We've been asked for a tethered rocket stage demonstrator: an electric flying robot that takes off, hops and lands upright like a small reusable stage. The buyer is an integrator fitting out one customer's indoor test hall, where students will try out guidance and landing code. To that code it has to feel like a single-engine stage, tall and balancing on thrust from below. One vehicle, so count on one a year. A hop is 1 m up, 3 m sideways and back down on its feet, touching down at up to 1 m/s. They want 0.04 h of hover per charge, so 2.4 minutes.

Make it 1.3 to 1.7 m tall and no more than 12 kg, with the feet inside the 800 mm circle painted on their pad. The hall is dry, with a smooth floor. Overhead there's a hoist and two safety lines. Their hooks need eyes of at least 18 mm, and the rig can pull straight up with 1 kN when it catches. Hall rules keep everything under 60 V DC, charged full, and want a radio stop that doesn't depend on the flight computer. Crews will swap batteries all day, so a set mustn't go in wrong. It also has to carry the customer's 85 x 56 mm computer board (M2.5 holes at 58 x 49 mm) and their position beacon, 70 x 16 x 148 mm.

I'd like to stay near €20,000 for parts and shop time. Our shop has sheet laser and brake, welding, lathes, routers, printers and mills. Outside we can get castings, composite lay-up, circuit boards, plating and the usual catalogue parts.

The designer's answer:

**What the hop asks for**

I design for 10 kg, which is 98 N in hover. With the full harness I estimate 10.9 kg, or 107 N. The cases that size the structure are:
- a 1 kN catch from above
- touchdown at 1 m/s: I estimate 660 N along a leg whose foot grips, or 400 N upward on a foot that slides
- a foot dragged sideways with 150 N

**Thrust and steering**

1. **One ducted fan, low on the axis.** Four open rotors inside the 800 mm circle could each be 330 mm across. They would lift 12 kg on about 1.4 kW of ideal power, against 4.5 kW for one jet of 0.017 m². They lose because they steer by differential thrust, so the code wouldn't meet a single-engine stage. The price is a hover power of 6.6 kW.

2. **A bought 12-blade rotor in a 140 mm bore, with a 0.6 mm tip gap.** It gives 140 N at 25,000 rpm and 3 N m, of which I expect 132 N after duct losses. Hover takes 3 × 98/132 = 2.2 N m (2.4 N m at 10.9 kg), against the motor's continuous 2.5 N m. That margin is thin for an estimated thrust, so the motor's heat has to be measured over a full hover before release. The motor drives the rotor directly.

3. **Seven stator vanes under the fan.** Unchecked swirl would turn the vehicle with up to 3 N m. The vanes straighten it, carry the motor and cool it. Thrust presses the stator up against a step in the shroud, so its radial screws don't carry the lift.

4. **A nozzle that tilts ±15° on two axes.** It gives 98 × sin 15° = 25 N of side force, about 290 mm below the middle of the batteries. A pair of vanes in the jet, each 56 x 38.5 mm, gives only about 12 N. Tilting the whole fan would swing a 1.1 kg motor and its power leads.

5. **Standard servos with pushrods.** If all the side force acted at the exit, 150 mm below the pivots, full thrust would ask 132 × sin 15° × 0.15 = 5.1 N m. The 40 mm horns work on levers of 104 and 118 mm and give 7.5 N m in yaw and 8.5 N m in pitch at peak. Yaw's continuous 2.8 N m holds about 11° in hover, so full tilt is for short corrections. With the nozzle straight, the pitch ball lies on the yaw axis, so yaw barely disturbs pitch. Each axis turns on two flanged ball bearings.

6. **Two small vanes for roll only.** The jet runs at √(98/(1.2 × 0.017)) = 69 m/s. At a lift coefficient of 1 each vane gives 6.2 N, and the pair 2 × 6.2 × 0.052 = 0.64 N m. That is 29 % of the fan's 2.2 N m in hover, so the stator must take out at least 71 % of the swirl. A run on a stand has to show that, or its vane angles must change. They pivot at quarter chord. Even with the force at mid-chord, a servo sees 0.09 N m against its continuous 0.25 N m.

**Energy round the intake**

7. **Fourteen lithium cells in series.** They reach 58.8 V when full; fifteen would reach 63 V.

8. **Four packs round the intake.** One 14-cell block would be 98 mm thick and sit over the fan. I use four-cell packs at left and right and three-cell packs at front and back, so opposite sides balance. A four-cell pack is 28 mm thick and can't enter the 23 mm slot of a three-cell cradle.

**A tall stage without a heavy skin**

9. **A milled collar ring as the main frame.** Fan, packs, legs and column all meet there. Four struts lift the column 166 mm above it to leave the intake open. Between inlet lip and speed controller, the gaps between the cradles give roughly twice the fan's 12,000 mm² of flow area.

10. **Four 12 x 1 mm aluminium tubes for the column.** They weigh about 290 g. A 110 mm tube with a 1 mm wall would weigh about 730 g and hide the electronics. Printed bulkheads clamp on the tubes, which need no cross holes.

**Coming down on three feet**

11. **Three legs.** They stand without rocking. Four would put the tipping edge 243 mm from the axis instead of 172 mm, but need another leg, socket and stay. At 10.9 kg a push of 107 × 172/1,500 = 12 N at the top tips it, and a fourth leg would only make that 17 N. So the hoist must hold it on a snug line while crews swap packs.

12. **Carbon tube, 14 mm outside and 10 mm inside.** On a sliding foot, 400 × sin 25° × 389 mm = 66 N m, or 330 MPa where the tube leaves its socket. It is rated at 900 MPa in bending. The tube's flex and the rubber foot are a leg's only springs, and it has no damper.

13. **A stay from each leg to the lower ring.** In that landing it pulls 400 × 216/99 = 870 N. Two dowels at its root take the twist of a dragged foot.

**Making one vehicle**

- **Aluminium plate and bar, milled or turned:** most of the load path and the pieces that must run true, in 6061, with 7075 for the rotor adapter. Bores that share an axis are cut in one set-up where possible. Inside corners get cutter radii.
- **ASA and PETG, printed:** cradles, bulkheads, nozzle, pod, covers and cases. Undersides are sloped where they can be; the cradles and pod need supports. One-off moulds would spend the budget on tooling.
- **Copper sheet, laser-cut:** two bars between fuse, arming plug and contactor.
- **Bought:** motor, rotor, speed controller, packs, servos, bearings, carbon tube, sensors, radios and eyes.
- **Circuit boards:** one for power and the stop latch, one for control and the servo supply.

**Leads that must stay clear**

Propulsion leads are 16 mm². The three motor leads are tied to a strut past the intake. The motor leads lie in slots that are open below, so the motor goes in with its leads on. The vane leads hang in a loop from the nozzle to a socket on the lower ring.

**Order of assembly and service**

1. Fit servo brackets, shroud, stator, lead fairing and duct cover to the collar.
2. Put in the motor from below; add adapter, rotor and spinner from above. Balance the fan with the spinner's trim screws, then fit the inlet lip.
3. Build the column on the bench, set it on the collar and plug in the three phase leads.
4. Add cradles, servos, leg clevises, the lower ring with its forks and stays, and the exit lip.
5. Hang the nozzle with its vanes, and fit pushrods and legs.
6. With the hoist line snug, strap in the packs and connect them. The arming plug goes in last.

For fan service, take out the packs and prop up the collar ring, as two legs won't stand. Take off the front right leg and its clevis, which hides a strut screw. Cut the cable ties on the struts, unplug the leads and lift off the column, then remove inlet lip, spinner and rotor from above.

**Check against the brief**

The model still has the smaller packs, with the cradles and motor to suit them; the larger packs needed before release aren't in it yet.

- **Height 1.3 to 1.7 m:** met, 1.50 m over the eyes.
- **Feet inside 800 mm:** met, 706 mm over the rubber.
- **12 kg:** to be weighed; 10 kg design mass, 10.9 kg estimated with cables. Packs for the full hover time would make it 11.85 kg, before wider cradles or a stronger motor, so they need lighter cells than these 45C ones. At 8.2 Ah the 200 A peak is only 24C.
- **Hop, 1 m up and 3 m across:** to be tested. Thrust is 1.35 times the weight at 10 kg, but with the nozzle at 15° only 1.19 times at 10.9 kg, and 1.10 times at 11.85 kg with the larger packs. That suits slow flight only.
- **2.4 minutes of hover:** missed in routine use. At 10 kg, 6,600 W / 51.8 V = 127 A; landing with 20 % charge left gives 4.4 Ah / 127 A = 124 s, and about 110 s at 10.9 kg. Larger packs of the same cells would grow from 1.93 to 2.88 kg and bring the vehicle to 11.85 kg, where hover draws 127 × 1.185^1.5 = 164 A. So before release the packs must hold 164 A × 0.04 h / 0.8 = 8.2 Ah. Wider cradles and thrust have to be worked out with them, and so does a stronger motor: hover would take 3 × 116/132 = 2.6 N m, over the present one's continuous 2.5 N m.
- **1 m/s touchdown:** to be tested, including the stay's cheeks under a dragged foot. I estimate that a level, unpowered drop of about 0.4 m is the legs' limit. The tethers must catch a fall from 1 m.
- **1 kN catch, straight up:** met on any one of the three eyes. All are M8, rated at 140 kg (1.37 kN); an M6 side eye, at 75 kg (0.74 kN), would be overloaded if one safety line caught alone. Under the lifting eye the top cap sees about 140 MPa. A side eye pulls on the 35 mm strip between two rails: 1,000 × 94/4 = 23,500 N mm on 27 × 6²/6 = 162 mm³, or 145 MPa. That is why the cap's windows are only 40 mm long; at 68 mm they would leave a 21 mm strip and about 300 MPa, past the alloy's yield. Slanted pulls are untested, and a slant lowers an eye's rating.
- **18 mm eyes:** met, 20 mm.
- **Under 60 V:** met, 58.8 V.
- **Batteries can't go in wrong:** met for a set, since the four-cell packs fit only their own cradles. A spare three-cell pack would enter a wide cradle and take the power plug; only its balance plug doesn't match. So the controller must refuse to arm unless all 14 cells report, which isn't in the model yet. The two small packs in the column have different plugs.
- **Independent radio stop:** to be tested. Loss of its signal opens the contactor and the servo supply.
- **Computer and beacon:** met; the board has M2.5 inserts at 58 x 49 mm, and the 70 x 148 mm beacon is strapped to an 88 mm wide core in a bay 158 mm high.
- **Single-engine feel:** to be tested with the customer's code.
- **€20,000:** not costed. Printed bodies, flat plate parts, stock tube and hobby servos serve it, but bought parts and shop hours must be priced before release.

design.py (build123d, millimetres) builds the pieces and their assembly, and ends with product, the parts list, where each made piece names the folder of its shop programs. Its other words: bodies: what moves as one, the first standing still; joins: how the copies of a body hold; joints: a tree, each at 0 in the pose drawn; flexible: thin and springy; loops: pins that close a linkage; cables: drawn only; order: each copy with the way it comes from, and how far; show: about six seconds of the product at work; in_place: wound, tied or threaded where it sits; yearly: how many are made in a year; spec: the ratings, loads, sizes and flows of such a product; drives: what moves each axis; balances: it walks, flies, swims or balances. Part 1 of 4:

FILE: design.py
"""Tethered electric vertical-landing demonstrator: ducted fan, two-axis nozzle, two roll vanes, three legs."""
import functools
import math

from build123d import *


# ---------------------------------------------------------------- levels above the floor
HEIGHT = 1500  # over the tether eyes
EXIT_Z = 158  # nozzle exit
VANE_Z = 200  # axis of the roll vanes
GIMBAL_Z = 308  # where the yaw and pitch axes cross
LOWER_Z = 368  # top of the lower ring
SERVO_Z = 430  # outputs of the two main servos
STATOR_Z = 476  # top of the stator
COLLAR_Z = 496  # top of the collar ring
DECK_Z = 662  # underside of the column's base plate
BULKHEAD_ZS = (790, 960, 1120)  # undersides
QUARTERS = (0, 90, 180, 270)  # cradles: right, back, left, front
CORNERS = (45, 135, 225, 315)  # struts and rails
LEG_ANGLES = (75, 195, 315)
SERVO_ANGLES = (0, 90)  # yaw servo at the right; pitch servo at the back
LEAD_ANGLE = 150  # where the motor's leads leave the duct

# ---------------------------------------------------------------- standard parts
PITCH = {2.5: 0.45, 3: 0.5, 4: 0.7, 5: 0.8, 6: 1, 8: 1.25}  # ISO 261 coarse
CORE = {3: 2.5, 4: 3.3, 5: 4.2, 6: 5, 8: 6.8}  # tap drills
CLEAR = {2.5: 2.9, 3: 3.4, 4: 4.5, 5: 5.5, 6: 6.6}  # ISO 273 medium
CAP_HEAD = {2.5: (4.5, 2), 3: (5.5, 2.5), 4: (7, 3), 5: (8.5, 4), 6: (10, 5)}  # ISO 4762: head, key
BUTTON_HEAD = {3: (5.7, 1.65, 2)}  # ISO 7380: head, height, key
SUNK_HEAD = {3: (6.72, 2), 4: (8.96, 2.5)}  # ISO 10642: head, key
NUT = {3: (5.5, 2.4, 4), 4: (7, 3.2, 5), 8: (13, 6.8, 8)}  # ISO 4032 and 10511: flats, height, height with the nylon ring
INSERT_L = {2.5: 4, 3: 4, 4: 6}  # heat-set inserts, 1 wider than their thread
DRILL_POINT = 118
EDGE = 0.3  # broken edges
THIN, WALL = 1.8, 2.4  # printed walls, light and loaded
SLIP = 0.3  # play of printed pockets
BEARING_PRESS, PIN_PRESS = 0.01, 0.02  # reamed seats are this much under size
PIN_D, PIN_PLAY, DOWEL_L, DOWEL_OUT = 3, 0.1, 10, 4  # ISO 2338 pins; the dowels clock shroud, lower ring and forks
SQUEEZE = 0.5  # rubber plugs are this much over size
WASHER, WASHER_T = (9, 4.3), 0.8  # ISO 7089 M4
TERMINAL_WASHER, LOCK_WASHER, TERMINAL_WASHER_T = (12, 6.4), (9.9, 6.7), 1.6  # ISO 7089 M6; DIN 7980 M6, pressed flat
WAVE_WASHER, WAVE_T = (7, 3.2), 0.5  # DIN 137 M3, under screws that bear on a printed flange

# ---------------------------------------------------------------- collar ring, struts
COLLAR_D, COLLAR_H = 284, 16
COLLAR_T, COLLAR_RIM = 6, 2  # deck and outer rim
COLLAR_BORE = 159
WINDOW_RS, WINDOW_CORNER = (92, 136), 6  # lightening and cable windows
WINDOW_ARCS = ((21, 39), (50, 63), (111, 130), (140, 158), (207, 220), (230, 263), (277, 303), (327, 353))
STRUT_T, STRUT_H = 8, DECK_Z - COLLAR_Z
STRUT_FOOT, STRUT_HEAD = (108, 138), (74, 92)  # radii that the two pads span
STRUT_PAD, STRUT_W, STRUT_BLEND = 14, 10, 8
STRUT_LEAN = math.degrees(math.atan2(STRUT_FOOT[0] + STRUT_W - STRUT_HEAD[1], STRUT_H - 2 * STRUT_PAD - STRUT_BLEND))
STRUT_FOOT_RS, STRUT_HEAD_RS = (114, 132), (78.5, 87.5)  # screws
THREAD_M4 = 8  # depth of blind M4 threads

# ---------------------------------------------------------------- cradles and propulsion packs
CRADLE_R = 124  # the cradle's origin, from the vehicle's axis
CRADLE_LEAN, PACK_SEAT = 10, 36
CRADLE_ROWS = ((24, -18, 19, 29, 11), (36, -23, 25, 44, 14), (58, -24, 32, 50, 24), (97, -24, 42, 51, 28), (138, -24, 52, 51, 30))  # height, back, front, half width, front corner
CRADLE_BACK_CORNER, CRADLE_FLOOR = 6, 6
CRADLE_RIM_Z, CRADLE_RIM_SLOPE = 136, 30  # at the back; the rim falls outward
STEM = (-12, 16, 20)  # back, front, width
STEM_XS, STEM_INSERT_L = (-6, 9), 8  # inserts
TONGUE_W, TONGUE_H, TONGUE_LIP, RIB_Y = 56, 114, 2, 18  # back rest and its ribs
CELL_T, PACK_W, PACK_H, PACK_CORNER = 7, 76, 140, 4  # lithium polymer cells of 5.5 Ah
SIDE_CELLS, MIDDLE_CELLS = 4, 3  # in a pack at the right or left, and at the front or back: fourteen in series
PACK_BACK = -15  # the face that lies on the back rest
PACK_SOCKET, PACK_PLUG, PLUG_KEY, PLUG_WALL = (12, 26, 8), (16, 36, 17), 4, 2  # two 8 mm poles in one housing with two cut corners
BALANCE_SOCKET, BALANCE_PITCH, BALANCE_Y = (6, 6), 2.5, 25  # JST XH, the cell taps and the thermistor
PACK_PLAY = 1  # a side, and twice that in front, where the cells swell
STRAP_T, STRAP_W, PACK_STRAP_Z = 1.5, 14, 94

# ---------------------------------------------------------------- shroud, stator, fan
FAN_BORE, STATOR_BORE, TIP_GAP, SHROUD_WALL = 140, 141.6, 0.6, 2.2  # thrust presses the stator against the step between the two bores
REGISTER, PILOT_H, REGISTER_PLAY = 2, 3, 0.15  # depth of the shroud's seats in the lower ring and in the collar; their play
SHROUD_Z = LOWER_Z - REGISTER
FLANGE_D, FLANGE_T, FLANGE_R = 178, 4, 84
SPIGOT_H, SPIGOT_LAND = 6, 0.8  # above the flange; it centres the inlet lip
FLANGE_TOP = COLLAR_Z + FLANGE_T - SHROUD_Z
SHROUD_H = FLANGE_TOP + SPIGOT_H
SHROUD_FOOT_D, SHROUD_FOOT_H, FOOT_SCREW_R = 158, 12, 75
BAND_D, BAND_H = 150, 12  # takes the stator screws
SEAT_PLAY, LEAD_IN = 0.06, 0.5
FLANGE_ANGLES, FOOT_ANGLES, LIP_ANGLES, DOWEL_ANGLE = tuple(range(30, 360, 60)), tuple(range(15, 360, 60)), (0, 120, 240), 50
THREAD_M3 = 7  # depth of blind M3 threads
COVER_THREAD, ACCESS_HOLE = 5, 7.5
STATOR_VANES, STATOR_H, HUB_D, SEAT_T, STATOR_ROOT = 7, 46, 66, 5, 5.5
STATOR_INLET, STATOR_OUTLET = (24, 13), (-6, -5)  # angles of the camber line at hub and tip: it meets the swirl, and turns past axial by the flow's deviation
STATOR_ROWS = ((0, 1.4), (2, 3), (5, 4.3), (10, 5.3), (16, 5.6), (23, 5.3), (30, 4.4), (38, 2.9), (46, 1))  # depth, thickness
STATOR_ANGLES = tuple(LEAD_ANGLE + k * 360 / STATOR_VANES for k in range(STATOR_VANES))
STATOR_SCREW_DEPTH = 16  # where the vanes are thickest
STATOR_SCREW_Z = STATOR_Z - STATOR_SCREW_DEPTH
MOTOR_D, MOTOR_L, MOTOR_PLAY = 56, 102, 0.2  # inrunner: four M4 on a 30 circle, 18 pilot; heat paste fills the play, so that the vanes cool it
MOTOR_Z = STATOR_Z - SEAT_T
MOTOR_SCREW_R, MOTOR_PILOT, MOTOR_VENT_R, MOTOR_VENT = 15, 18, 21, 8
MOTOR_BELL, MOTOR_REAR, MOTOR_CAN, MOTOR_BORE, MAGNET_D, STACK_L, END_ROOM = 9, 16, 2, 31, 30, 64, 3
MOTOR_BEARING = (12, 24, 6)  # 6901
SHAFT_D, SHAFT_L, SHAFT_THREAD = 10, 20, 10  # the shaft's end, beyond its shoulder; tapped M4
KEY, KEYWAY = (3, 3, 16), (1.8, 1.4)  # DIN 6885 A; depth in shaft and hub
LEAD_ZS, LEAD_D, LEAD_WAY, OUTLET = (374, 382, 390), 8, 8.6, (1.5, 10, 26)  # three 16 mm2 leads leave the rear housing, behind the winding
FAIRING_Z, FAIRING_H, FAIRING_W, FAIRING_GAP, FAIRING_SCREW_Z = 369, 56, 13, 3, 406  # the gap keeps it off the warm motor
NOTCH_W, NOTCH_Z = FAIRING_W + SLIP, 399  # open at the shroud's foot: the motor goes in with its leads on
CONE_L, CONE_TIP, CONE_RIM, CONE_BULGE, CONE_WALL, CONE_FLOOR = 54, 26, 5, 1.5, 1.2, 5
CONE_SEAT, CONE_VENT, CONE_VENT_R = MOTOR_D - 2 * CONE_WALL, 5, 8
ADAPTER_Z, ADAPTER_D, ADAPTER_COLLAR, ADAPTER_SPIGOT, ADAPTER_L, SPIGOT_PLAY = 478, 32, 6, 16, 24, 0.01
DRIVE_PIN_L, DRIVE_PIN_RS = 20, (11.5, 12.5)  # unequal, so that rotor and spinner go on one way only
BLADES, ROTOR_Z, ROTOR_H, ROTOR_RIM, ROTOR_HUB_H = 12, ADAPTER_Z, 30, 3, 11
BLADE_ROWS = ((31, 29, 57, 3.2), (50, 32, 43, 2.4), (71, 34, 33, 1.6))  # radius, chord, angle, thickness
BLADE_CAMBER, ROTOR_WEB, ROTOR_RIB = 0.06, 4, 1.6
SPINNER_H, SPINNER_TIP, SPINNER_BULGE, SPINNER_GAP = 32, 12, 4.5, 0.3  # its rim stays clear of the rotor
SPINNER_RIM, SPINNER_RING, SPINNER_WALL, SPINNER_CEILING, SPINNER_SEAT = 6, 4, 1.3, 25, 29  # the sleeve's end bears on the seat
TRIM_SCREWS, TRIM_L = 6, 4  # M3 set screws round the rim, for balancing
SLEEVE_D, SLEEVE_FOOT, SLEEVE_NECK, SLEEVE_STEM, SLEEVE_BORE, SLEEVE_PRESS = 19, 4, 11, 12, 8, 0.04
SLEEVE_Z, SPINNER_Z = ADAPTER_Z + ADAPTER_COLLAR + ROTOR_HUB_H, ROTOR_Z + ROTOR_H + SPINNER_GAP
SLEEVE_L, SLEEVE_SEAT = SPINNER_Z + SPINNER_SEAT - SLEEVE_Z, ADAPTER_Z + ADAPTER_L - SLEEVE_Z + 1
INLET_D, INLET_H, INLET_EDGE, INLET_FOOT, INLET_PLAY = 186, 24, 2, 6, 0.2
INLET_BOSS, INLET_WELL, INLET_SEAT = (12, 18, 14), 7.6, 4.5  # diameter, height, height of its web; the screws go in from above

# ---------------------------------------------------------------- duct, lower ring, exit lip
COVER_D, COVER_GAP, COVER_BOSS, COVER_SCREW_Z = 174, 1.5, 10, 373
LOWER_D, LOWER_T, LOWER_BLEND = 176, 8, 4
FORK_PAD_W, FORK_PAD_R, STAY_LUG_W, STAY_LUG_R, PORT_LUG_W = 28, 106, 27, 113, 22
HEAD_BORE = (6, 3.2)  # counterbore for M3
LIP_SCREW_R, LIP_FLANGE_T, LIP_SKIRT_Z = 82.5, 5, 344
NOZZLE_D, LIP_GAP = 160, 1
LIP_R = NOZZLE_D / 2 - WALL - LIP_GAP  # sphere about the gimbal's centre
LIP_ABOVE, LIP_BELOW, THROAT_R, LIP_EDGE = 25, 21, 67, 1.8  # latitudes that the sphere spans

# ---------------------------------------------------------------- gimbal
GIMBAL_RANGE, VANE_RANGE = 15, 20
RING_R, RING_T, RING_H, RING_BOSS_W, RING_BLEND, RING_FLAT = 87, 4, 18, 18, 3.5, 16
YAW_SEAT, PITCH_SEAT = 95, 86  # faces that the pivot screws seat on
PIVOT_BEARING, PIVOT_FLANGE = (5, 13, 4), (15, 1)  # F695ZZ
BEARING_SEAT = PIVOT_BEARING[1] - BEARING_PRESS
PIVOT_RACE, PIVOT_GAP, SPACER_L, SPACER_PLAY = 7.6, 2, 1.9, 0.1
SHOULDER_L, SHOULDER_THREAD, SHOULDER_HEAD = 6, 8, (9, 4, 2.5)  # shoulder screw 5 x 6, M4
FORK_R, FORK_T, FORK_W, FORK_END, FORK_STEP, FORK_SCREW_X = 96, 8, 26, 11, 30, 7
FORK_H = LOWER_Z - LOWER_T - GIMBAL_Z
YAW_LEVER, PITCH_LEVER, LEVER_T, LEVER_END = 104, 118, 6, 6
ARM_POINTS = ((81, -52), (100, -50), (110, -32)), ((121, -40), (106, -68), (81, -80))  # inner and outer edge
ARM_SCREWS = ((87, -58), (87, -72))
NOZZLE_TOP, NOZZLE_TAPER, NOZZLE_EXIT_D = 3, 30, 152
NOZZLE_BOSS_W, BUSH_PAD, ARM_RIB_T, ARM_RIB_R, ARM_RIB_RUNS = 12, 81, 8, 92, (20, 40)
BUSH_SEAT, BUSH_PRESS = 77.3, 0.06  # the flange lies inside, where the vane keeps the bush in

# ---------------------------------------------------------------- main servos (standard size: 40 x 20, holes 49.5 x 10, 25 teeth) and linkage
SERVO_R = 144
SERVO_L, SERVO_W, SERVO_UP, SERVO_DOWN, SERVO_AXIS = 40.4, 20, 10, 26.7, 10.1
SERVO_EARS, SERVO_EAR_T, SERVO_HOLES, SERVO_HOLE = 54.5, 2.5, (49.5, 10), 4.4
SERVO_BOSS, SERVO_BOSS_H, SPLINE_D, SPLINE_H, SPLINE_TEETH = 13, 1.6, 5.9, 3.8, 25
HORN_R, HORN_FACE, HORN_T, HORN_HUB, HORN_TIP = 40, 18, 5, 13, 8
BALL_D, BALL_NECK, BALL_STAND, BALL_HEAD = 7, 4.4, 10, 5  # M3 ball link on a stand-off ball
LINK_EYE, LINK_W, LINK_L, LINK_SHANK, LINK_THREAD = 11, 3, 20, 6, 12
ROD_D, ROD_L, ROD_THREAD = 3, 98, 12
SERVO_Y = BALL_STAND + HORN_FACE  # the ears' seat, beside the plane of the linkage
BRACKET_T, BRACKET_TOP, BRACKET_SCREW_RS = 8, (106, 133), (111, 127)
BRACKET_SPINE, BRACKET_FINGER, BRACKET_BLEND = (120, 130), 10, 3.5

# ---------------------------------------------------------------- roll vanes and their pod
POD_D, POD_TAIL_D, POD_FLAT, POD_ROOM = 62, 46, 28, 14
POD_LEVELS = (-32, -12, 38, 70)  # tail, full, shoulder, nose; from the vanes' axis
POD_STRUT_T, POD_STRUT_ZS, POD_WIRE_Z, POD_WIRE, POD_SLIT = 8.4, (14, 58), 31, 5, 1.8
POD_SCREW_Z, POD_PLAY, SADDLE = 45, 0.1, (14, 3, 6)  # the struts stand in two saddles: width, reach, depth of the notch
GROMMET_HOLE, GROMMET_BORE, GROMMET_FLANGE = 9, 4, (12, 1.5)  # the hole passes a servo plug; the slit grommet then grips the leads
PORT, PORT_R, PORT_ANGLE, PORT_SCREWS = (16, 22, 15), 97, 52, 15  # the socket for both vane leads, on the lower ring
SERVO_PLUG, PLUG_SUNK, PORT_ZS = (14, 7.9, 2.7), 8, (5, 10)
MINI_L, MINI_W, MINI_UP, MINI_DOWN, MINI_AXIS = 30, 10, 7, 20, 5  # 10 mm wing servo
MINI_EARS, MINI_EAR_T, MINI_HOLES, MINI_SPLINE, MINI_PILOT = 44, 1.5, 39, 5, 1.7
LEAD_NOTCH = (2, 5)  # depth from the end of the case, width: the servo goes into its pocket with its lead on
MINI_HORN = (7.6, 5, 11, 2, 4.5)  # hub, arm's width, reach, thickness, face above the case
MINI_X = POD_FLAT - MINI_UP
HORN_X = POD_FLAT + MINI_HORN[4]
VANE_CHORD, VANE_T, VANE_TIP_X, VANE_EDGE, VANE_FENCE, VANE_HUB, VANE_END_X = 56, 8.4, 71, 1.2, 12, 8, 76.2
VANE_POCKET, VANE_SHAFT_D, VANE_THREAD, VANE_SLOT, VANE_PLAY = 3.8, 4, 5, 1.5, 0.04
BUSH = (VANE_SHAFT_D + VANE_PLAY, 5.5, 4, 9.5, 0.75)  # bore, outside, length, flange, its thickness
VANE_SHAFT_L = BUSH_PAD + 1.5 - VANE_END_X
VANE_RELIEF = (2.3, 1.1)  # diameter and width, at the thread's end

# ---------------------------------------------------------------- legs
LEG_SPLAY, HIP_R, HIP_Z = 25, 128, 472
LEG_D, LEG_WALL, LEG_L = 14, 2, 512  # carbon fibre tube
SOCKET_W, SOCKET_WALL, SOCKET_BORE, SOCKET_L, SOCKET_TOP = 18, 2, 14.3, 128, 7
LEG_BOLT_HOLE, FORK_LEAD_IN = 4.1, 0.8
FOOT_D, FOOT_SLEEVE, FOOT_WASHER = 19, 14, (15, 1.2)  # the tube stands on a steel disc in the rubber
CLEVIS_L, CLEVIS_W, CLEVIS_T, CLEVIS_H, CHEEK, CLEVIS_GAP, CLEVIS_SCREW_Y = 16, 46, 6, 26, 4, SOCKET_W + 0.3, 18.5
STAY_T, STAY_START, STAY_SHANK, STAY_FLARE, STAY_BLEND = 10, 88.5, (17, 11), 5, 3.5  # the shank tapers from the root to the fork
STAY_RS, STAY_SIDE = (93, 108.5), 9  # two screws on one diagonal of the root, two dowels on the other
STAY_DOWEL, STAY_DOWEL_PLAY = (4, 16), 0.03  # ISO 2338; they take the pull and the twist of a foot that is dragged
KNEE = (HIP_Z - LOWER_Z - STAY_T / 2) / math.cos(math.radians(LEG_SPLAY))  # along the leg, hip to the stay's bolt
KNEE_R = HIP_R + KNEE * math.sin(math.radians(LEG_SPLAY))
STAY_THROAT, STAY_NOSE = 15, 8  # inside and outside of the bolt

# ---------------------------------------------------------------- column
RAIL_X, RAIL_D, RAIL_WALL = 47, 12, 1
PLUG_FLANGE, PLUG_L, GLUE_GAP = 2, 16, 0.1
PLATE_T, DECK_W, DECK_EAR, DECK_BLEND = 6, 124, 8, 8
CAP_W, CAP_CORNER, CAP_WINDOW, CAP_WINDOW_Y = 110, 8, (40, 26), 31  # the windows leave a wide strip under each side eye
EYE_OUTER, EYE_INNER, EYE_COLLAR, EYE_COLLAR_H, EYE_THREAD, EYE_X = 36, 20, 20, 6, 13, 42  # DIN 580
CAP_Z = HEIGHT - EYE_OUTER - PLATE_T
DECK_TOP = DECK_Z + PLATE_T
RAIL_L = CAP_Z - DECK_TOP - 2 * PLUG_FLANGE
DECK_WINDOWS = ((-14, -31, 28, 44), (-50, 0, 14, 56), (51, -8, 12, 40), (-15, 24, 32, 36), (24, 25, 16, 40), (24, -35, 16, 28))  # x, y, width, depth
BULKHEAD_W, BULKHEAD_T, BULKHEAD_CORNER = 112, 12, 9
SLIT, SLIT_END, CLAMP_X, CLAMP_NUT_Y, CLAMP_END = 1.2, 29, 35.5, 41, 34
WAY, WAY_Y, SIDE_WAY, SIDE_WAY_X = (48, 36), 25, (12, 56), 44  # cable ways and lightening
UNIT_HOLE = (31, 22)
CORE_W, CORE_WINDOW, CORE_WINDOW_ZS, CORE_PORT, CORE_PORT_Z = 88, 54, (33, 93), 24, 138
SIDE_PACK, BEACON, UNIT_CORNER, BAY_STRAP_ZS = (24, 22, 120), (70, 16, 148), 6, (828, 893)
SIDE_PACK_Y = -27  # set forward against the weight of the pitch servo and the power leads
SIDE_LEAD_Y = SIDE_PACK_Y + SIDE_PACK[1] / 4  # where their leads leave them
BEACON_EAR, BEACON_EAR_Z = 22, 66
TRAY_W, TRAY_T, TENON, TENON_L, TRAY_WINDOW = 74, 3, 36, 6, (40, 84)
BOARD, BOARD_CORNER, BOARD_HOLES, BOARD_HOLE, BOARD_SPACER = (68, 116, 1.6), 3, (58, 106), 3.2, (6, 5)
BOARD_Z = (BULKHEAD_ZS[1] + BULKHEAD_T + BULKHEAD_ZS[2]) / 2
BOARD_Y = TRAY_T / 2 + BOARD_SPACER[1]
POWER_PLUGS = {"pack": (14, 48), "coil": (24, -43), "precharge": (27.5, 37), "stop": (8, -50), "link": (-28, -18), "computer": (-14, 48)}  # on the power board
CONTROL_PLUGS = {"pack": (26, -6), "yaw": (-16.5, -50), "pitch": (-5.5, -50), "right vane": (5.5, -50), "left vane": (16.5, -50), "esc": (-27, -20), "imu": (-27, -6),
                 "range": (-27, 9), "beacon": (-27, 24), "cells": (-27, 39), "link": (28, 31), "computer": (-16, 52)}  # on the control board
CASE, CASE_CORNER, CASE_Z = (76, 58, 189), 3, BULKHEAD_ZS[2] + BULKHEAD_T
CASE_BOSS, CASE_PORT, CASE_PORT_Y = 11, 9, 18
GRILLE, GRILLE_Z, GRILLE_SCREWS = (68, 142, 1), 97, (60, 132)
GRILLE_HOLE, GRILLE_PITCH, GRILLE_GRID, LID_WINDOW = 4, 8, (7, 15), (56, 120)
COMPUTER, COMPUTER_HOLES, COMPUTER_Z, COMPUTER_STAND = (56, 85, 1.4), (49, 58), 84, 6  # single-board computer, M2.5 at 58 x 49
RADIO = (40, 24, 14)
SMA_D, SMA_PITCH, SMA_L, SMA_NUT = 6.35, 0.706, 9, (8, 2)  # SMA, 1/4-36 UNS
ANTENNA_D, ANTENNA_L, ANTENNA_FOOT = 22, 97, (10, 21)
WHIP_D, WHIP_L, WHIP_RISE, WHIP_FOOT = 12, 58, 18, (9, 12)

# ---------------------------------------------------------------- bought units on the base plate and under the collar
FOOT_T = 3  # their mounting feet
ESC, ESC_FINS, ESC_FIN_H, ESC_SCREWS = (92, 64, 32), 11, 8, (76, 48)
BULLET_D, BULLET_L, BULLET_SLEEVE, BULLET_YS = 8, 11, (11, 14), (16, 0, -16)  # the three phases' plugs, in the controller's left wall
ESC_Z = DECK_Z - ESC[2] / 2 + 2  # its outputs
IMU, IMU_AT, IMU_FOOT, IMU_SCREWS, DAMPER = (52, 30, 56), (-14, -36), 50, (40, 41), (8, 10, 5)
CONTACTOR, CONTACTOR_AT, CONTACTOR_SCREWS = (40, 40, 54), (-20, 24), 50
FUSE, FUSE_AT, FUSE_SCREWS = (20, 44, 24), (27, 25), 54
ARMING, ARMING_AT, ARMING_SCREWS, ARMING_PLUG = (20, 32, 54), (27, -35), 42, (16, 14, 40)  # its rear half is a ledge as high as the fuse holder
POLE_ZS, POLE_D, POLE_L = (16, 40), 8, 10  # the arming plug's contacts, above the base plate
TERMINAL, TERMINAL_H, TERMINAL_THREAD = 12, 2, 9  # upright, tapped M6
CONTACTOR_POLES = ((10, -12, CONTACTOR[2]), (10, 12, CONTACTOR[2]))  # in, out
FUSE_POLES = ((0, 15, FUSE[2]), (0, -15, FUSE[2]))
ARMING_POLES = ((0, ARMING[1] / 4, FUSE[2]), (0, -ARMING[1] / 4, ARMING[2]))
BAR_W, BAR_T, BAR_BEND = 14, 2, 9  # copper bars, 28 mm2
LUG_HOLE, LUG_W, LUG_L, LUG_TUBE, LUG_BORE, LUG_BARREL = 6.4, 12, 24, 7.5, 5.5, 11  # crimp lug 16 mm2, M6; as thick as the bars
LUG_PALM, SHRINK_T, SHRINK_OVER = 6.5, 0.6, 4  # heat-shrink covers the lug from the end of its palm to over the lead's insulation
CAP_D, CAP_WALL, CAP_PLAY = 14.6, 1, 0.2  # rubber caps over the terminal screws and their washers
BOOT_W, BOOT_L = 16, 14  # rubber boots over screw, lug and terminal
TAP_RING, TAP_T, TAP_NECK, TAP_BARREL, TAP_SLEEVE = (11.6, 6.4), 0.75, 11, (3.3, 4.8), (4.3, 10)  # insulated ring terminal M6 for 0.5 to 1.5 mm2
TAP_ANGLES = (-55, 20)  # the way it points on each pole of the contactor
RECEIVER, RECEIVER_X, RECEIVER_JACK = (24, 60, 52), 28, (-22, -44)
RANGER, RANGER_R, RANGER_ANGLE, RANGER_SCREWS, RANGER_LENS = (36, 20, 34), 127, 166, 20, (16, 20)  # both lenses look past the tilted nozzle
TAP_FUSES, TAP_FUSES_AT, TAP_FUSES_SCREWS = (12, 24, 28), (8.5, 20), 34  # twin holder, one fuse at each end of the precharge branch
MONITOR = (24, 60, 14)
CLIP_D, CLIP_W, CLIP_T, CLIP_BEND, CLIP_GAP, CLIP_HOLE, CLIP_SCREW_X, CLIP_END = 8, 10, 1.2, 1, 0.2, 4.4, 12, 17  # nylon P-clip
CLIP_ATS = ((54, 22, 90), (-4, 54, 0))  # x, y, bearing of the screw
POST, POST_Y, POST_EAR = (8, 4.3, 25), 74, 6  # a third clip, on a spacer, holds the plus lead just behind its lug
TIE_W, TIE_T, TIE_HEAD, TIE_SPAN = 3.6, 1.2, (4.6, 6.4, 6.2), 60  # cable ties on the struts
BUNDLE_D, SIGNAL = 5.5, 3  # servo leads; one sensor lead

UP = (Align.CENTER, Align.CENTER, Align.MIN)
DOWN = (Align.CENTER, Align.CENTER, Align.MAX)
CUT = Mode.SUBTRACT


# ================================================================ helpers
def sin(angle):
    return math.sin(math.radians(angle))


def cos(angle):
    return math.cos(math.radians(angle))


def tan(angle):
    return math.tan(math.radians(angle))


def spot(r, angle, z=0, side=0):
    """The point at radius r on a bearing, moved sideways by side."""
    return Vector(r * cos(angle) - side * sin(angle), r * sin(angle) + side * cos(angle), z)


def aim(point, way=(0, 0, 1)):
    """A place whose z points along way: out of a hole, or from a screw's tip to its head."""
    return Location(Plane(origin=point, z_dir=way))


def outward(r, angle, z):
    return aim(spot(r, angle, z), spot(1, angle))


def grid(size, z=0, centre=(0, 0)):
    return [Vector(centre[0] + i * size[0] / 2, centre[1] + j * size[1] / 2, z) for i in (-1, 1) for j in (-1, 1)]


def bore(places, d, depth):
    with Locations(*places):
        Cylinder(d / 2, depth, align=DOWN, mode=CUT)


def drilled(places, d, depth):
    """Blind holes that end in the drill's point."""
    bore(places, d, depth)
    with Locations(*places), Locations((0, 0, -depth)):
        Cone(0, d / 2, d / 2 / tan(DRILL_POINT / 2), align=DOWN, mode=CUT)


def tapped(places, m, depth):
    """Blind threads; the tap drill goes three pitches deeper."""
    drilled(places, CORE[m], depth + 3 * PITCH[m])
    bore(places, m, depth)


def sunk(places, m, depth):
    """Holes for ISO 10642 screws."""
    bore(places, CLEAR[m], depth)
    with Locations(*places):
        Cone(0, SUNK_HEAD[m][0] / 2, SUNK_HEAD[m][0] / 2, align=DOWN, mode=CUT)


def lead_in(places, d):
    with Locations(*places), Locations((0, 0, EDGE)):
        Cone(d / 2 - EDGE, d / 2 + 2 * EDGE, 3 * EDGE, align=DOWN, mode=CUT)


def insert_holes(places, m, depth):
    bore(places, m + 1, depth)


def lying_holes(r, angle, heights, d):
    """Radial cable ways in a printed piece, with a pointed roof."""
    with BuildSketch(Plane(spot(r, angle), x_dir=ABOVE, z_dir=spot(1, angle))) as drops:
        with Locations(*[(z, 0) for z in heights]):
            Circle(d / 2)
            Rectangle(d / 2, d / 2, rotation=-45, align=(Align.MIN, Align.MIN))
    extrude(drops.sketch, amount=-r, mode=CUT)


def hollow_corners(sketch):
    """The corners of an outline that a cutter can't leave sharp."""
    face = sketch.faces()[0]
    edges = face.outer_wire().order_edges()
    turns = [(b @ 0, b % 0 - a % 1) for a, b in zip(edges, [*edges[1:], edges[0]])]
    hollow = [p for p, turn in turns if turn.length > 0.1 and not face.is_inside(p + turn.normalized() / 20)]
    return [v for v in face.vertices() if any((Vector(v) - p).length < 0.001 for p in hollow)]


def key_socket(z, flats, depth):
    with BuildSketch(Plane.XY.offset(z)) as hexagon:
        RegularPolygon(flats / 2, 6, major_radius=False)
    extrude(hexagon.sketch, amount=-depth, mode=CUT)


def turned(points):
    """A section of (radius, z) points, to be revolved about z."""
    with BuildSketch(Plane.XZ) as section:
        with BuildLine():
            Polyline(*points, close=True)
        make_face()
    return section.sketch


def outline(points):
    """A face within these corners, whichever way round they are given."""
    area = sum(a[0] * b[1] - a[1] * b[0] for a, b in zip(points, [*points[1:], points[0]]))
    Polygon(*[(p[0], p[1]) for p in (points if area > 0 else points[::-1])], align=None)


def flat(point):
    return point.X, point.Y


# ================================================================ hole patterns, in each piece's own coordinates
BELOW, FRONT, BACK, RIGHT, LEFT, ABOVE = (0, 0, -1), (0, -1, 0), (0, 1, 0), (1, 0, 0), (-1, 0, 0), (0, 0, 1)
FLANGE_SPOTS = [spot(FLANGE_R, a) for a in FLANGE_ANGLES]
INLET_SPOTS = [spot(FLANGE_R, a) for a in LIP_ANGLES]
STRUT_FOOT_SPOTS = [spot(r, a) for a in CORNERS for r in STRUT_FOOT_RS]
STRUT_HEAD_SPOTS = [spot(r, a) for a in CORNERS for r in STRUT_HEAD_RS]
CRADLE_SPOTS = [spot(CRADLE_R + x, a) for a in QUARTERS for x in STEM_XS]
CLEVIS_SPOTS = [spot(HIP_R, a, 0, s * CLEVIS_SCREW_Y) for a in LEG_ANGLES for s in (-1, 1)]
BRACKET_SPOTS = [spot(r, a, 0, SERVO_Y + BRACKET_T / 2) for a in SERVO_ANGLES for r in BRACKET_SCREW_RS]
RANGER_SPOTS = [spot(RANGER_R, RANGER_ANGLE, 0, s * RANGER_SCREWS / 2) for s in (-1, 1)]
FOOT_SPOTS = [spot(FOOT_SCREW_R, a) for a in FOOT_ANGLES]
LIP_SPOTS = [spot(LIP_SCREW_R, a) for a in LIP_ANGLES]
FORK_SPOTS = grid((2 * FORK_SCREW_X, 2 * FORK_R + FORK_T))
FLANGE_DOWEL, FOOT_DOWEL = spot(FLANGE_R, DOWEL_ANGLE), spot(FOOT_SCREW_R, DOWEL_ANGLE)
FORK_DOWELS = [spot(FORK_R + FORK_T / 2, a) for a in (90, 270)]
PORT_SPOTS = [spot(PORT_R, PORT_ANGLE, 0, s * PORT_SCREWS / 2) for s in (-1, 1)]
STAY_SCREWS, STAY_DOWELS = ([Vector(r, s * side) for r, s in zip(STAY_RS, (1, -1))] for side in (STAY_SIDE, -STAY_SIDE))
STAY_SPOTS, STAY_DOWEL_SPOTS = ([spot(p.X, a, 0, p.Y) for a in LEG_ANGLES for p in pair] for pair in (STAY_SCREWS, STAY_DOWELS))
MOTOR_SPOTS = [spot(MOTOR_SCREW_R, a) for a in QUARTERS]
VENT_SPOTS = [spot(MOTOR_VENT_R, a) for a in CORNERS]
CONE_VENT_SPOTS = [spot(CONE_VENT_R, a) for a in FLANGE_ANGLES]
PIN_SPOTS = [spot(r, a) for r, a in zip(DRIVE_PIN_RS, (90, 270))]
RAIL_SPOTS = grid((2 * RAIL_X, 2 * RAIL_X))
ESC_SPOTS = grid(ESC_SCREWS)
DAMPER_SPOTS = grid(IMU_SCREWS, 0, IMU_AT)
UNIT_SPOTS = [Vector(x, y + s * pitch / 2) for (x, y), pitch in ((CONTACTOR_AT, CONTACTOR_SCREWS), (FUSE_AT, FUSE_SCREWS), (ARMING_AT, ARMING_SCREWS)) for s in (-1, 1)]
CLIP_SPOTS = [Vector(x, y) + spot(CLIP_SCREW_X, a) for x, y, a in CLIP_ATS]
POST_SPOT = Vector(FUSE_AT[0] - CLIP_SCREW_X, POST_Y)
TAP_FUSES_SPOTS = [Vector(TAP_FUSES_AT[0], TAP_FUSES_AT[1] + s * TAP_FUSES_SCREWS / 2) for s in (-1, 1)]
CASE_SPOTS = grid((2 * UNIT_HOLE[0], 2 * UNIT_HOLE[1]))
EYE_SPOTS = [Vector(s * EYE_X, 0) for s in (-1, 1)]
EAR_SPOTS = grid(SERVO_HOLES, 0, (SERVO_AXIS - SERVO_L / 2, 0))
MINI_SPOTS = [Vector(MINI_AXIS - MINI_L / 2 + s * MINI_HOLES / 2, 0) for s in (-1, 1)]
BRACKET_DROP = COLLAR_Z - COLLAR_T - SERVO_Z
BRACKET_EAR_SPOTS = [Vector(SERVO_R + p.Y, -BRACKET_DROP - p.X) for p in EAR_SPOTS]
STRUT_HOLES = [aim((r, 0, STRUT_T / 2), FRONT) for r in STRUT_FOOT_RS] + [aim((r, STRUT_H, STRUT_T / 2), BACK) for r in STRUT_HEAD_RS]
BRACKET_HOLES = [aim((r, 0, BRACKET_T / 2), BACK) for r in BRACKET_SCREW_RS]
FORK_HOLES = [aim((s * FORK_SCREW_X, FORK_H, FORK_T / 2), BACK) for s in (-1, 1)]
FORK_DOWEL_HOLE = aim((0, FORK_H, FORK_T / 2), BACK)
SHROUD_FOOT_HOLES = [aim(p, BELOW) for p in FOOT_SPOTS]
SHROUD_COVER_HOLES = [outward(SHROUD_FOOT_D / 2, a, COVER_SCREW_Z - SHROUD_Z) for a in LIP_ANGLES]
SHROUD_STATOR_HOLES = [outward(BAND_D / 2, a, STATOR_SCREW_Z - SHROUD_Z) for a in STATOR_ANGLES]
SHROUD_FAIRING_HOLE = outward(FAN_BORE / 2 + SHROUD_WALL, LEAD_ANGLE, FAIRING_SCREW_Z - SHROUD_Z)
STATOR_HOLES = [outward((STATOR_BORE - SEAT_PLAY) / 2, a, -STATOR_SCREW_DEPTH) for a in STATOR_ANGLES]
TRIM_HOLES = [outward(HUB_D / 2, k * 360 / TRIM_SCREWS, SPINNER_RIM / 2) for k in range(TRIM_SCREWS)]
ADAPTER_PIN_HOLES = [aim(p + (0, 0, ADAPTER_COLLAR)) for p in PIN_SPOTS]
SLEEVE_PIN_HOLES = [aim(p, BELOW) for p in PIN_SPOTS]
RING_BEARING_HOLES = [outward(RING_R + RING_T, a, 0) for a in (0, 180)]
RING_PIVOT_HOLES = [outward(YAW_SEAT, a, 0) for a in (90, 270)]
RING_BALL_HOLE = aim((YAW_LEVER, BALL_STAND + LEVER_T, 0), BACK)
STAY_HOLE = aim((KNEE_R, CLEVIS_GAP / 2 + CHEEK, STAY_T / 2), BACK)
CLEVIS_HOLE = aim((0, CLEVIS_GAP / 2 + CHEEK, HIP_Z - COLLAR_Z + COLLAR_T), BACK)
SOCKET_HOLES = [aim((0, SOCKET_W / 2, z), BACK) for z in (0, -KNEE)]
LEG_HOLES = [aim((0, LEG_D / 2, z), BACK) for z in (0, -KNEE)]
POD_INSERTS = [outward(NOZZLE_D / 2 - WALL - POD_PLAY, a, POD_SCREW_Z) for a in (90, 270)]
GROMMET_SEAT = outward(NOZZLE_D / 2, 90, VANE_Z + POD_WIRE_Z - GIMBAL_Z)
VANE_END = Pos(0, 0, VANE_END_X - HORN_X)
MINI_SEATS = [Rot(0, 0, a) * Pos(MINI_X, 0, 0) * Rot(0, 90, 0) for a in (0, 180)]
ARM_INSERTS = [aim((-BALL_STAND - LEVER_T, y, z), RIGHT) for y, z in ARM_SCREWS]
PITCH_PIVOTS = [outward(PITCH_SEAT, a, 0) for a in (0, 180)]
BUSH_SEATS = [aim(spot(BUSH_SEAT, a, VANE_Z - GIMBAL_Z), spot(-1, a)) for a in (0, 180)]
CLAMP_SCREWS = [aim((i * CLAMP_X, j * BULKHEAD_W / 2, BULKHEAD_T / 2), (0, j, 0)) for i in (-1, 1) for j in (-1, 1)]
CASE_FRONT = -CASE[1] / 2
CASE_FLOOR_INSERTS = [aim(p, BELOW) for p in CASE_SPOTS]
CASE_LID_INSERTS = [aim((p.X, CASE_FRONT, GRILLE_Z + p.Y), FRONT) for p in grid(GRILLE_SCREWS)]
COMPUTER_Y = CASE[1] / 2 - THIN - COMPUTER_STAND
CASE_COMPUTER_INSERTS = [aim((p.X, COMPUTER_Y, COMPUTER_Z + p.Y), FRONT) for p in grid(COMPUTER_HOLES)]


# ================================================================ collar, struts, cradles
def make_collar_ring():
    """The main frame: a flat deck with a rim round its underside. Origin: the middle of the top face."""
    with BuildPart() as collar:
        Cylinder(COLLAR_D / 2, COLLAR_H, align=DOWN)
        bore([aim((0, 0, -COLLAR_H), BELOW)], COLLAR_D - 2 * COLLAR_RIM, COLLAR_H - COLLAR_T)
        bore([Pos()], COLLAR_BORE, COLLAR_T)
        lead_in([Pos()], COLLAR_BORE)
        with BuildSketch() as windows:
            for a, b in WINDOW_ARCS:
                with BuildLine():
                    inner, outer = (CenterArc((0, 0), r, a, b - a) for r in WINDOW_RS)
                    Line(inner @ 0, outer @ 0)
                    Line(inner @ 1, outer @ 1)
                make_face()
            fillet(windows.vertices(), WINDOW_CORNER)
        extrude(amount=-COLLAR_T, mode=CUT)
        bore(FLANGE_SPOTS + CLEVIS_SPOTS, 4, COLLAR_T)  # tapped M4
        bore(CRADLE_SPOTS + BRACKET_SPOTS, CLEAR[4], COLLAR_T)
        bore(RANGER_SPOTS, CLEAR[3], COLLAR_T)
        sunk([aim(p - (0, 0, COLLAR_T), BELOW) for p in STRUT_FOOT_SPOTS], 4, COLLAR_T)
        bore(INLET_SPOTS, 3, COLLAR_T)  # tapped M3
        bore([FLANGE_DOWEL], PIN_D - PIN_PRESS, COLLAR_T)
    return collar.part


def make_intake_strut():
    """Carries the column over the intake. x is the radius, y the height above the collar."""
    (a, b), (c, d) = STRUT_FOOT, STRUT_HEAD
    top = STRUT_H - STRUT_PAD
    with BuildPart() as strut:
        with BuildSketch() as side:
            outline([(a, 0), (b, 0), (b, STRUT_PAD), (a + STRUT_W, STRUT_PAD + STRUT_BLEND), (d, top), (d, STRUT_H), (c, STRUT_H), (c, top),
                     (d - STRUT_W, top - STRUT_BLEND), (a, STRUT_PAD)])
            fillet(hollow_corners(side), STRUT_BLEND)
        extrude(amount=STRUT_T)
        tapped(STRUT_HOLES, 4, THREAD_M4)
    return strut.part


def cradle_body(wall):
    """The cradle's bowl, or with a wall the room inside it."""
    sections = []
    for k, (z, back, front, half, corner) in enumerate(CRADLE_ROWS):
        lift = wall * (k in (0, len(CRADLE_ROWS) - 1))
        with BuildSketch(Plane.XY.offset(z + lift)) as section:
            with Locations(((back + front) / 2, 0)):
                Rectangle(front - back - 2 * wall, 2 * (half - wall))
            fillet(section.vertices().group_by(Axis.X)[-1], corner - wall)
            fillet(section.vertices().group_by(Axis.X)[0], CRADLE_BACK_CORNER - wall)
        sections.append(section.sketch.faces()[0].outer_wire())
    return Solid.make_loft(sections)


def pack_place(cells):
    """The middle of a pack's foot, in its cradle."""
    return Pos(0, 0, PACK_SEAT) * Rot(0, CRADLE_LEAN, 0) * Pos(PACK_BACK + cells * CELL_T / 2, 0, 0)


def cradle_for(cells):
    """A bowl on a stem that holds one propulsion pack, leaning away from the intake."""
    floor, back, top, seat = CRADLE_ROWS[0][0], CRADLE_ROWS[-1][1], CRADLE_ROWS[-1][0], pack_place(cells)
    reach, tongue = 4 * CRADLE_ROWS[-1][3], seat * Pos(-(cells * CELL_T + WALL) / 2, 0, 0)
    with BuildPart() as room:
        add(cradle_body(THIN))
        Box(reach, reach, floor + CRADLE_FLOOR, align=UP, mode=CUT)
        with Locations((0, -RIB_Y), (0, RIB_Y)):  # ribs that seat and guide the pack
            Box(reach, THIN, 2 * top, align=UP, mode=CUT)
        with Locations(seat):
            Box(THIN, reach, 2 * top, mode=CUT)
        with Locations(tongue):
            Box(WALL, TONGUE_W, 2 * top, mode=CUT)
    with BuildPart() as cradle:
        add(cradle_body(0))
        add(room.part, mode=CUT)
        split(bisect_by=Plane((back, 0, CRADLE_RIM_Z), z_dir=(sin(CRADLE_RIM_SLOPE), 0, cos(CRADLE_RIM_SLOPE))), keep=Keep.BOTTOM)
        with BuildSketch(Plane(seat)), Locations((PACK_PLAY - SLIP / 4, 0)):
            RectangleRounded(cells * CELL_T + 2 * PACK_PLAY + SLIP / 2, PACK_W + 2 * PACK_PLAY, PACK_CORNER)
        extrude(amount=2 * top, mode=CUT)
        with BuildSketch(Plane(tongue * Rot(90, 0, 0))):  # the strap draws the pack against this tongue, and its lip keeps the strap on
            t, neck = WALL / 2, PACK_STRAP_Z + STRAP_W + 1
            outline([(t, 0), (t, TONGUE_H), (-t - TONGUE_LIP, TONGUE_H), (-t - TONGUE_LIP, neck + TONGUE_LIP), (-t, neck), (-t, 0)])
        extrude(amount=TONGUE_W / 2, both=True)
        with BuildSketch():
            with Locations(((STEM[0] + STEM[1]) / 2, 0)):
                RectangleRounded(STEM[1] - STEM[0], STEM[2], STEM[2] / 4)
        extrude(amount=floor + WALL / 2)
        insert_holes([aim((x, 0, 0), BELOW) for x in STEM_XS], 4, 1.5 * STEM_INSERT_L)
    return cradle.part


def make_pack_cradle():
    return cradle_for(SIDE_CELLS)


def make_slim_cradle():
    """Its ribs reach further in, so that a four-cell pack doesn't fit."""
    return cradle_for(MIDDLE_CELLS)


# ================================================================ fan
def make_shroud():
    """The fan's casing; it hangs in the collar and carries the lower ring. Origin: its lower face."""
    r, wide, skin, foot, band, pilot = FAN_BORE / 2, STATOR_BORE / 2, FAN_BORE / 2 + SHROUD_WALL, SHROUD_FOOT_D / 2, BAND_D / 2, (COLLAR_BORE - REGISTER_PLAY) / 2
    mid, step, under = STATOR_SCREW_Z - SHROUD_Z, STATOR_Z - SHROUD_Z, FLANGE_TOP - FLANGE_T
    with BuildPart() as shroud:
        revolve(turned([(wide + LEAD_IN, 0), (foot - LEAD_IN, 0), (foot, LEAD_IN), (foot, SHROUD_FOOT_H), (skin, SHROUD_FOOT_H), (skin, mid - BAND_H / 2), (band, mid - BAND_H / 2),
                        (band, mid + BAND_H / 2), (skin, mid + BAND_H / 2), (skin, under - PILOT_H), (pilot - LEAD_IN, under - PILOT_H), (pilot, under - PILOT_H + LEAD_IN),
                        (pilot, under), (FLANGE_D / 2, under), (FLANGE_D / 2, FLANGE_TOP), (skin, FLANGE_TOP), (skin, SHROUD_H - SHROUD_WALL + SPIGOT_LAND), (r + SPIGOT_LAND, SHROUD_H),
                        (r, SHROUD_H), (r, step), (wide, step), (wide, LEAD_IN)]), Axis.Z)
        with PolarLocations(skin, 1, LEAD_ANGLE):
            Box(2 * SHROUD_FOOT_H, NOTCH_W, NOTCH_Z - SHROUD_Z, align=UP, mode=CUT)
        bore([p + (0, 0, FLANGE_TOP) for p in FLANGE_SPOTS], CLEAR[4], FLANGE_T)
        bore([p + (0, 0, FLANGE_TOP) for p in INLET_SPOTS], CLEAR[3], FLANGE_T)
        bore([FLANGE_DOWEL + (0, 0, FLANGE_TOP)], PIN_D + PIN_PLAY, FLANGE_T)
        drilled([aim(FOOT_DOWEL, BELOW)], PIN_D + PIN_PLAY, DOWEL_OUT + 1)
        tapped(SHROUD_FOOT_HOLES, 3, THREAD_M3)
        tapped(SHROUD_COVER_HOLES, 3, COVER_THREAD)
        sunk(SHROUD_STATOR_HOLES, 3, BAND_H / 2)
        bore([SHROUD_FAIRING_HOLE], CLEAR[3], 2 * SHROUD_WALL)
    return shroud.part


def camber(depth, k):
    """How far the camber line at the hub (0) or the tip (1) lies beside the line of the vane's screw."""
    first, bend = tan(STATOR_INLET[k]), (tan(STATOR_OUTLET[k]) - tan(STATOR_INLET[k])) / STATOR_H
    return first * (depth - STATOR_SCREW_DEPTH) + bend * (depth ** 2 - STATOR_SCREW_DEPTH ** 2) / 2


def stator_section(depth, thick):
    """The outline of hub and vanes at a depth under the top face; a radius joins each flank to the hub."""
    hub, tip, edges = HUB_D / 2, FAN_BORE / 2, []
    lean = (camber(depth, 1) - camber(depth, 0)) / (tip - hub)
    along, across, flanks = Vector(1, lean).normalized(), Vector(-lean, 1).normalized(), []
    for side in (-1, 1):
        start = Vector(0, camber(depth, 0) - lean * hub + side * thick / 2)
        rail = start + across * side * STATOR_ROOT
        centre = rail + along * (math.sqrt((hub + STATOR_ROOT) ** 2 - rail.dot(across) ** 2) - rail.dot(along))
        root, flank = centre.normalized() * hub, centre - across * side * STATOR_ROOT
        flanks.append([root, centre + ((root + flank) / 2 - centre).normalized() * STATOR_ROOT, flank, start + along * (tip + STATOR_ROOT)])
    vanes = [[p.rotate(Axis.Z, a) - (0, 0, depth) for p in flanks[0] + flanks[1][::-1]] for a in STATOR_ANGLES]
    for p, following in zip(vanes, [*vanes[1:], vanes[0]]):
        between = Vector(*flat(p[7] + following[0])).normalized() * hub - (0, 0, depth)
        edges += [ThreePointArc(*p[:3]), *Polyline(*p[2:6]).edges(), ThreePointArc(*p[5:]), ThreePointArc(p[7], between, following[0])]
    return Wire([edge for curve in edges for edge in curve.edges()])


def make_stator():
    """Seven cambered, twisted vanes turn the fan's swirl back to axial, carry the motor and cool it. Origin: the top face."""
    vanes = Solid.make_loft([stator_section(*row) for row in STATOR_ROWS])
    with BuildPart() as stator:
        add(vanes)
        Cylinder((STATOR_BORE - SEAT_PLAY) / 2, 3 * STATOR_H, mode=Mode.INTERSECT)
        bore([aim((0, 0, -STATOR_H), BELOW)], MOTOR_D + MOTOR_PLAY, STATOR_H - SEAT_T)
        lead_in([aim((0, 0, -STATOR_H), BELOW)], MOTOR_D + MOTOR_PLAY)
        bore([Pos()], MOTOR_PILOT + SEAT_PLAY, SEAT_T)
        sunk(MOTOR_SPOTS, 4, SEAT_T)
        bore(VENT_SPOTS, MOTOR_VENT, SEAT_T)
        tapped(STATOR_HOLES, 3, THREAD_M3)
    return stator.part

def make_lead_fairing():
    """A hood, open below, that is set over the three motor leads behind one stator vane; its tongue lines the shroud's notch. x is the radius."""
    w, foot, shoulder = FAIRING_W / 2, LEAD_WAY / 2 + THIN, NOTCH_Z - SLIP - FAIRING_Z
    with BuildPart() as fairing:
        with BuildSketch(Plane.YZ):
            with BuildLine():
                Polyline((w, shoulder), (w, w), (foot, 0), (-foot, 0), (-w, w), (-w, shoulder))
                EllipticalCenterArc((0, shoulder), w, FAIRING_H - shoulder, start_angle=0, arc_size=180)
            make_face()
        extrude(amount=SHROUD_FOOT_D / 2)
        with Locations((0, 0, shoulder)):
            add(sleeve(COVER_D, STATOR_BORE - SEAT_PLAY, FAIRING_H), mode=CUT)
        Cylinder(MOTOR_D / 2 + FAIRING_GAP, FAIRING_H, align=UP, mode=CUT)
        lying_holes(COVER_D / 2, 0, [LEAD_ZS[-1] - FAIRING_Z], LEAD_WAY)
        Box(COVER_D, LEAD_WAY, LEAD_ZS[-1] - FAIRING_Z, align=UP, mode=CUT)
        insert_holes([outward(STATOR_BORE / 2, 0, FAIRING_SCREW_Z - FAIRING_Z)], 3, 2 * INSERT_L[3])
    return fairing.part


def make_tail_cone():
    """Closes the wake of the motor, sheds its heat and lets its cooling air out. Origin: the face of its rim."""
    r, tip, floor = MOTOR_D / 2, CONE_TIP / 2, CONE_FLOOR - CONE_L
    with BuildPart() as cone:
        with BuildSketch(Plane.XZ):
            with BuildLine():
                SagittaArc((r, -CONE_RIM), (tip, -CONE_L), CONE_BULGE)
                Polyline((tip, -CONE_L), (0, -CONE_L), (0, floor), (tip - EDGE, floor))
                SagittaArc((CONE_SEAT / 2, -CONE_RIM), (tip - EDGE, floor), CONE_BULGE - EDGE)
                Polyline((CONE_SEAT / 2, -CONE_RIM), (CONE_SEAT / 2, 0), (r, 0), (r, -CONE_RIM))
            make_face()
        revolve(axis=Axis.Z)
        bore([Pos(0, 0, floor)], CLEAR[4], CONE_FLOOR)
        bore([p + (0, 0, floor) for p in CONE_VENT_SPOTS], CONE_VENT, CONE_FLOOR)
    return cone.part


def make_rotor_adapter():
    """Stands on the shaft's shoulder; a key drives it, and two pins drive the rotor. Origin: its lower face."""
    r, s = ADAPTER_D / 2, (ADAPTER_SPIGOT - SPIGOT_PLAY) / 2
    with BuildPart() as adapter:
        revolve(turned([(0, 0), (r - LEAD_IN, 0), (r, LEAD_IN), (r, ADAPTER_COLLAR), (s, ADAPTER_COLLAR), (s, ADAPTER_L - LEAD_IN), (s - LEAD_IN, ADAPTER_L), (0, ADAPTER_L)]), Axis.Z)
        bore([Pos(0, 0, ADAPTER_L)], SHAFT_D, ADAPTER_L)
        lead_in([aim((0, 0, 0), BELOW)], SHAFT_D)
        Box(SHAFT_D / 2 + KEYWAY[1], KEY[0], ADAPTER_L, align=(Align.MIN, Align.CENTER, Align.MIN), mode=CUT)
        bore(ADAPTER_PIN_HOLES, PIN_D - PIN_PRESS, ADAPTER_COLLAR)
    return adapter.part


def make_rotor_sleeve():
    """Pressed into the spinner, it centres that on the adapter's spigot and passes the screw's pull to the rotor's metal hub. Origin: its foot."""
    r, neck, stem = ADAPTER_D / 2, SLEEVE_D / 2, (SLEEVE_STEM + SLEEVE_PRESS) / 2
    with BuildPart() as clamp:
        revolve(turned([(0, 0), (r, 0), (r, SLEEVE_FOOT), (neck, SLEEVE_FOOT), (neck, SLEEVE_NECK), (stem, SLEEVE_NECK), (stem, SLEEVE_L - LEAD_IN), (stem - LEAD_IN, SLEEVE_L), (0, SLEEVE_L)]), Axis.Z)
        bore([Pos(0, 0, SLEEVE_L)], SLEEVE_BORE, SLEEVE_L)
        bore([aim((0, 0, 0), BELOW)], ADAPTER_SPIGOT, SLEEVE_SEAT)
        lead_in([aim((0, 0, 0), BELOW)], ADAPTER_SPIGOT)
        bore(SLEEVE_PIN_HOLES, PIN_D + PIN_PLAY, SLEEVE_FOOT)
    return clamp.part


def spinner_arcs():
    """The dome, and the hollow one wall inside it from the ring up to the ceiling."""
    dome = SagittaArc((SPINNER_TIP / 2, SPINNER_H), (HUB_D / 2, SPINNER_RIM), SPINNER_BULGE)
    centre, radius, ring = dome.arc_center, dome.radius - SPINNER_WALL, HUB_D / 2 - SPINNER_RING
    low, high = (ring, centre.Y + math.sqrt(radius ** 2 - (ring - centre.X) ** 2)), (centre.X + math.sqrt(radius ** 2 - (SPINNER_CEILING - centre.Y) ** 2), SPINNER_CEILING)
    return dome, RadiusArc(high, low, radius)


def make_spinner():
    """A thin dome; the ring in its rim takes the trim screws. Origin: the face of its rim."""
    r, ring, (dome, hollow) = HUB_D / 2, HUB_D / 2 - SPINNER_RING, spinner_arcs()
    with BuildPart() as spinner:
        with BuildSketch(Plane.XZ):
            with BuildLine():
                add([dome, hollow])
                Polyline(dome @ 1, (r, 0), (ring, 0), hollow @ 1)
                Polyline(hollow @ 0, (0, SPINNER_CEILING), (0, SPINNER_H), dome @ 0)
            make_face()
        revolve(axis=Axis.Z)
        bore([Pos(0, 0, SPINNER_H)], CLEAR[4], SPINNER_H)
        bore([aim((0, 0, 0), BELOW)], SLEEVE_STEM, SPINNER_SEAT)
        bore(TRIM_HOLES, 3, 2 * SPINNER_RING)  # tapped M3
    return spinner.part


def make_inlet_lip():
    """A bell mouth on the shroud's flange, round its spigot."""
    r, rim, seat, throat = FAN_BORE / 2, INLET_D / 2 - INLET_EDGE, FAN_BORE / 2 + SHROUD_WALL + INLET_PLAY, SPIGOT_H + 1.2
    with BuildPart() as lip:
        with BuildSketch(Plane.XZ):
            with BuildLine():
                EllipticalCenterArc((rim, throat), rim - r, INLET_H - throat, start_angle=90, arc_size=90)
                under = CenterArc((rim, INLET_H - INLET_EDGE), INLET_EDGE, -45, 135)
                Polyline(under @ 0, (r + INLET_FOOT, INLET_FOOT - 1), (r + INLET_FOOT, 0), (seat, 0), (seat, throat - seat + r), (r, throat))
            make_face()
        revolve(axis=Axis.Z)
        with BuildSketch():  # bosses under the bell
            with PolarLocations(FLANGE_R, len(LIP_ANGLES), LIP_ANGLES[0]):
                Rectangle(FLANGE_R - r - INLET_FOOT + 1, INLET_BOSS[0], align=(Align.MAX, Align.CENTER))
        extrude(amount=INLET_BOSS[2])
        with Locations(*INLET_SPOTS):
            Cylinder(INLET_BOSS[0] / 2, INLET_BOSS[1], align=UP)
        bore([p + (0, 0, INLET_H) for p in INLET_SPOTS], INLET_WELL, INLET_H - INLET_SEAT)
        bore([p + (0, 0, INLET_H) for p in INLET_SPOTS], CLEAR[3], INLET_H)
    return lip.part


# ================================================================ duct and gimbal
def make_duct_cover():
    """The black sleeve round the shroud. Origin: the lower ring's top face."""
    r, high = COVER_D / 2, COLLAR_Z - COLLAR_T - COVER_GAP - LOWER_Z
    with BuildPart() as cover:
        Cylinder(r, high, align=UP)
        Cylinder(r - THIN, high, align=UP, mode=CUT)
        with PolarLocations((r - THIN / 2 + SHROUD_FOOT_D / 2 - 1) / 2, len(LIP_ANGLES), LIP_ANGLES[0]):
            Box(r - THIN / 2 - SHROUD_FOOT_D / 2 + 1, COVER_BOSS, COVER_BOSS, align=UP)
        Cylinder(SHROUD_FOOT_D / 2 + POD_PLAY, high, align=UP, mode=CUT)
        bore([outward(r, a, COVER_SCREW_Z - LOWER_Z) for a in LIP_ANGLES], CLEAR[3], COVER_BOSS)
        with BuildSketch(Plane(spot(r, LEAD_ANGLE), x_dir=ABOVE, z_dir=spot(1, LEAD_ANGLE))):  # open below, for the motor's leads and the fairing's screw
            SlotCenterToCenter(2 * (FAIRING_SCREW_Z - LOWER_Z), LEAD_WAY + 1)
        extrude(amount=-2 * THIN, mode=CUT)
        bore([outward(r, a, STATOR_SCREW_Z - LOWER_Z) for a in STATOR_ANGLES], ACCESS_HOLE, 2 * THIN)  # for the stator screws
    return cover.part
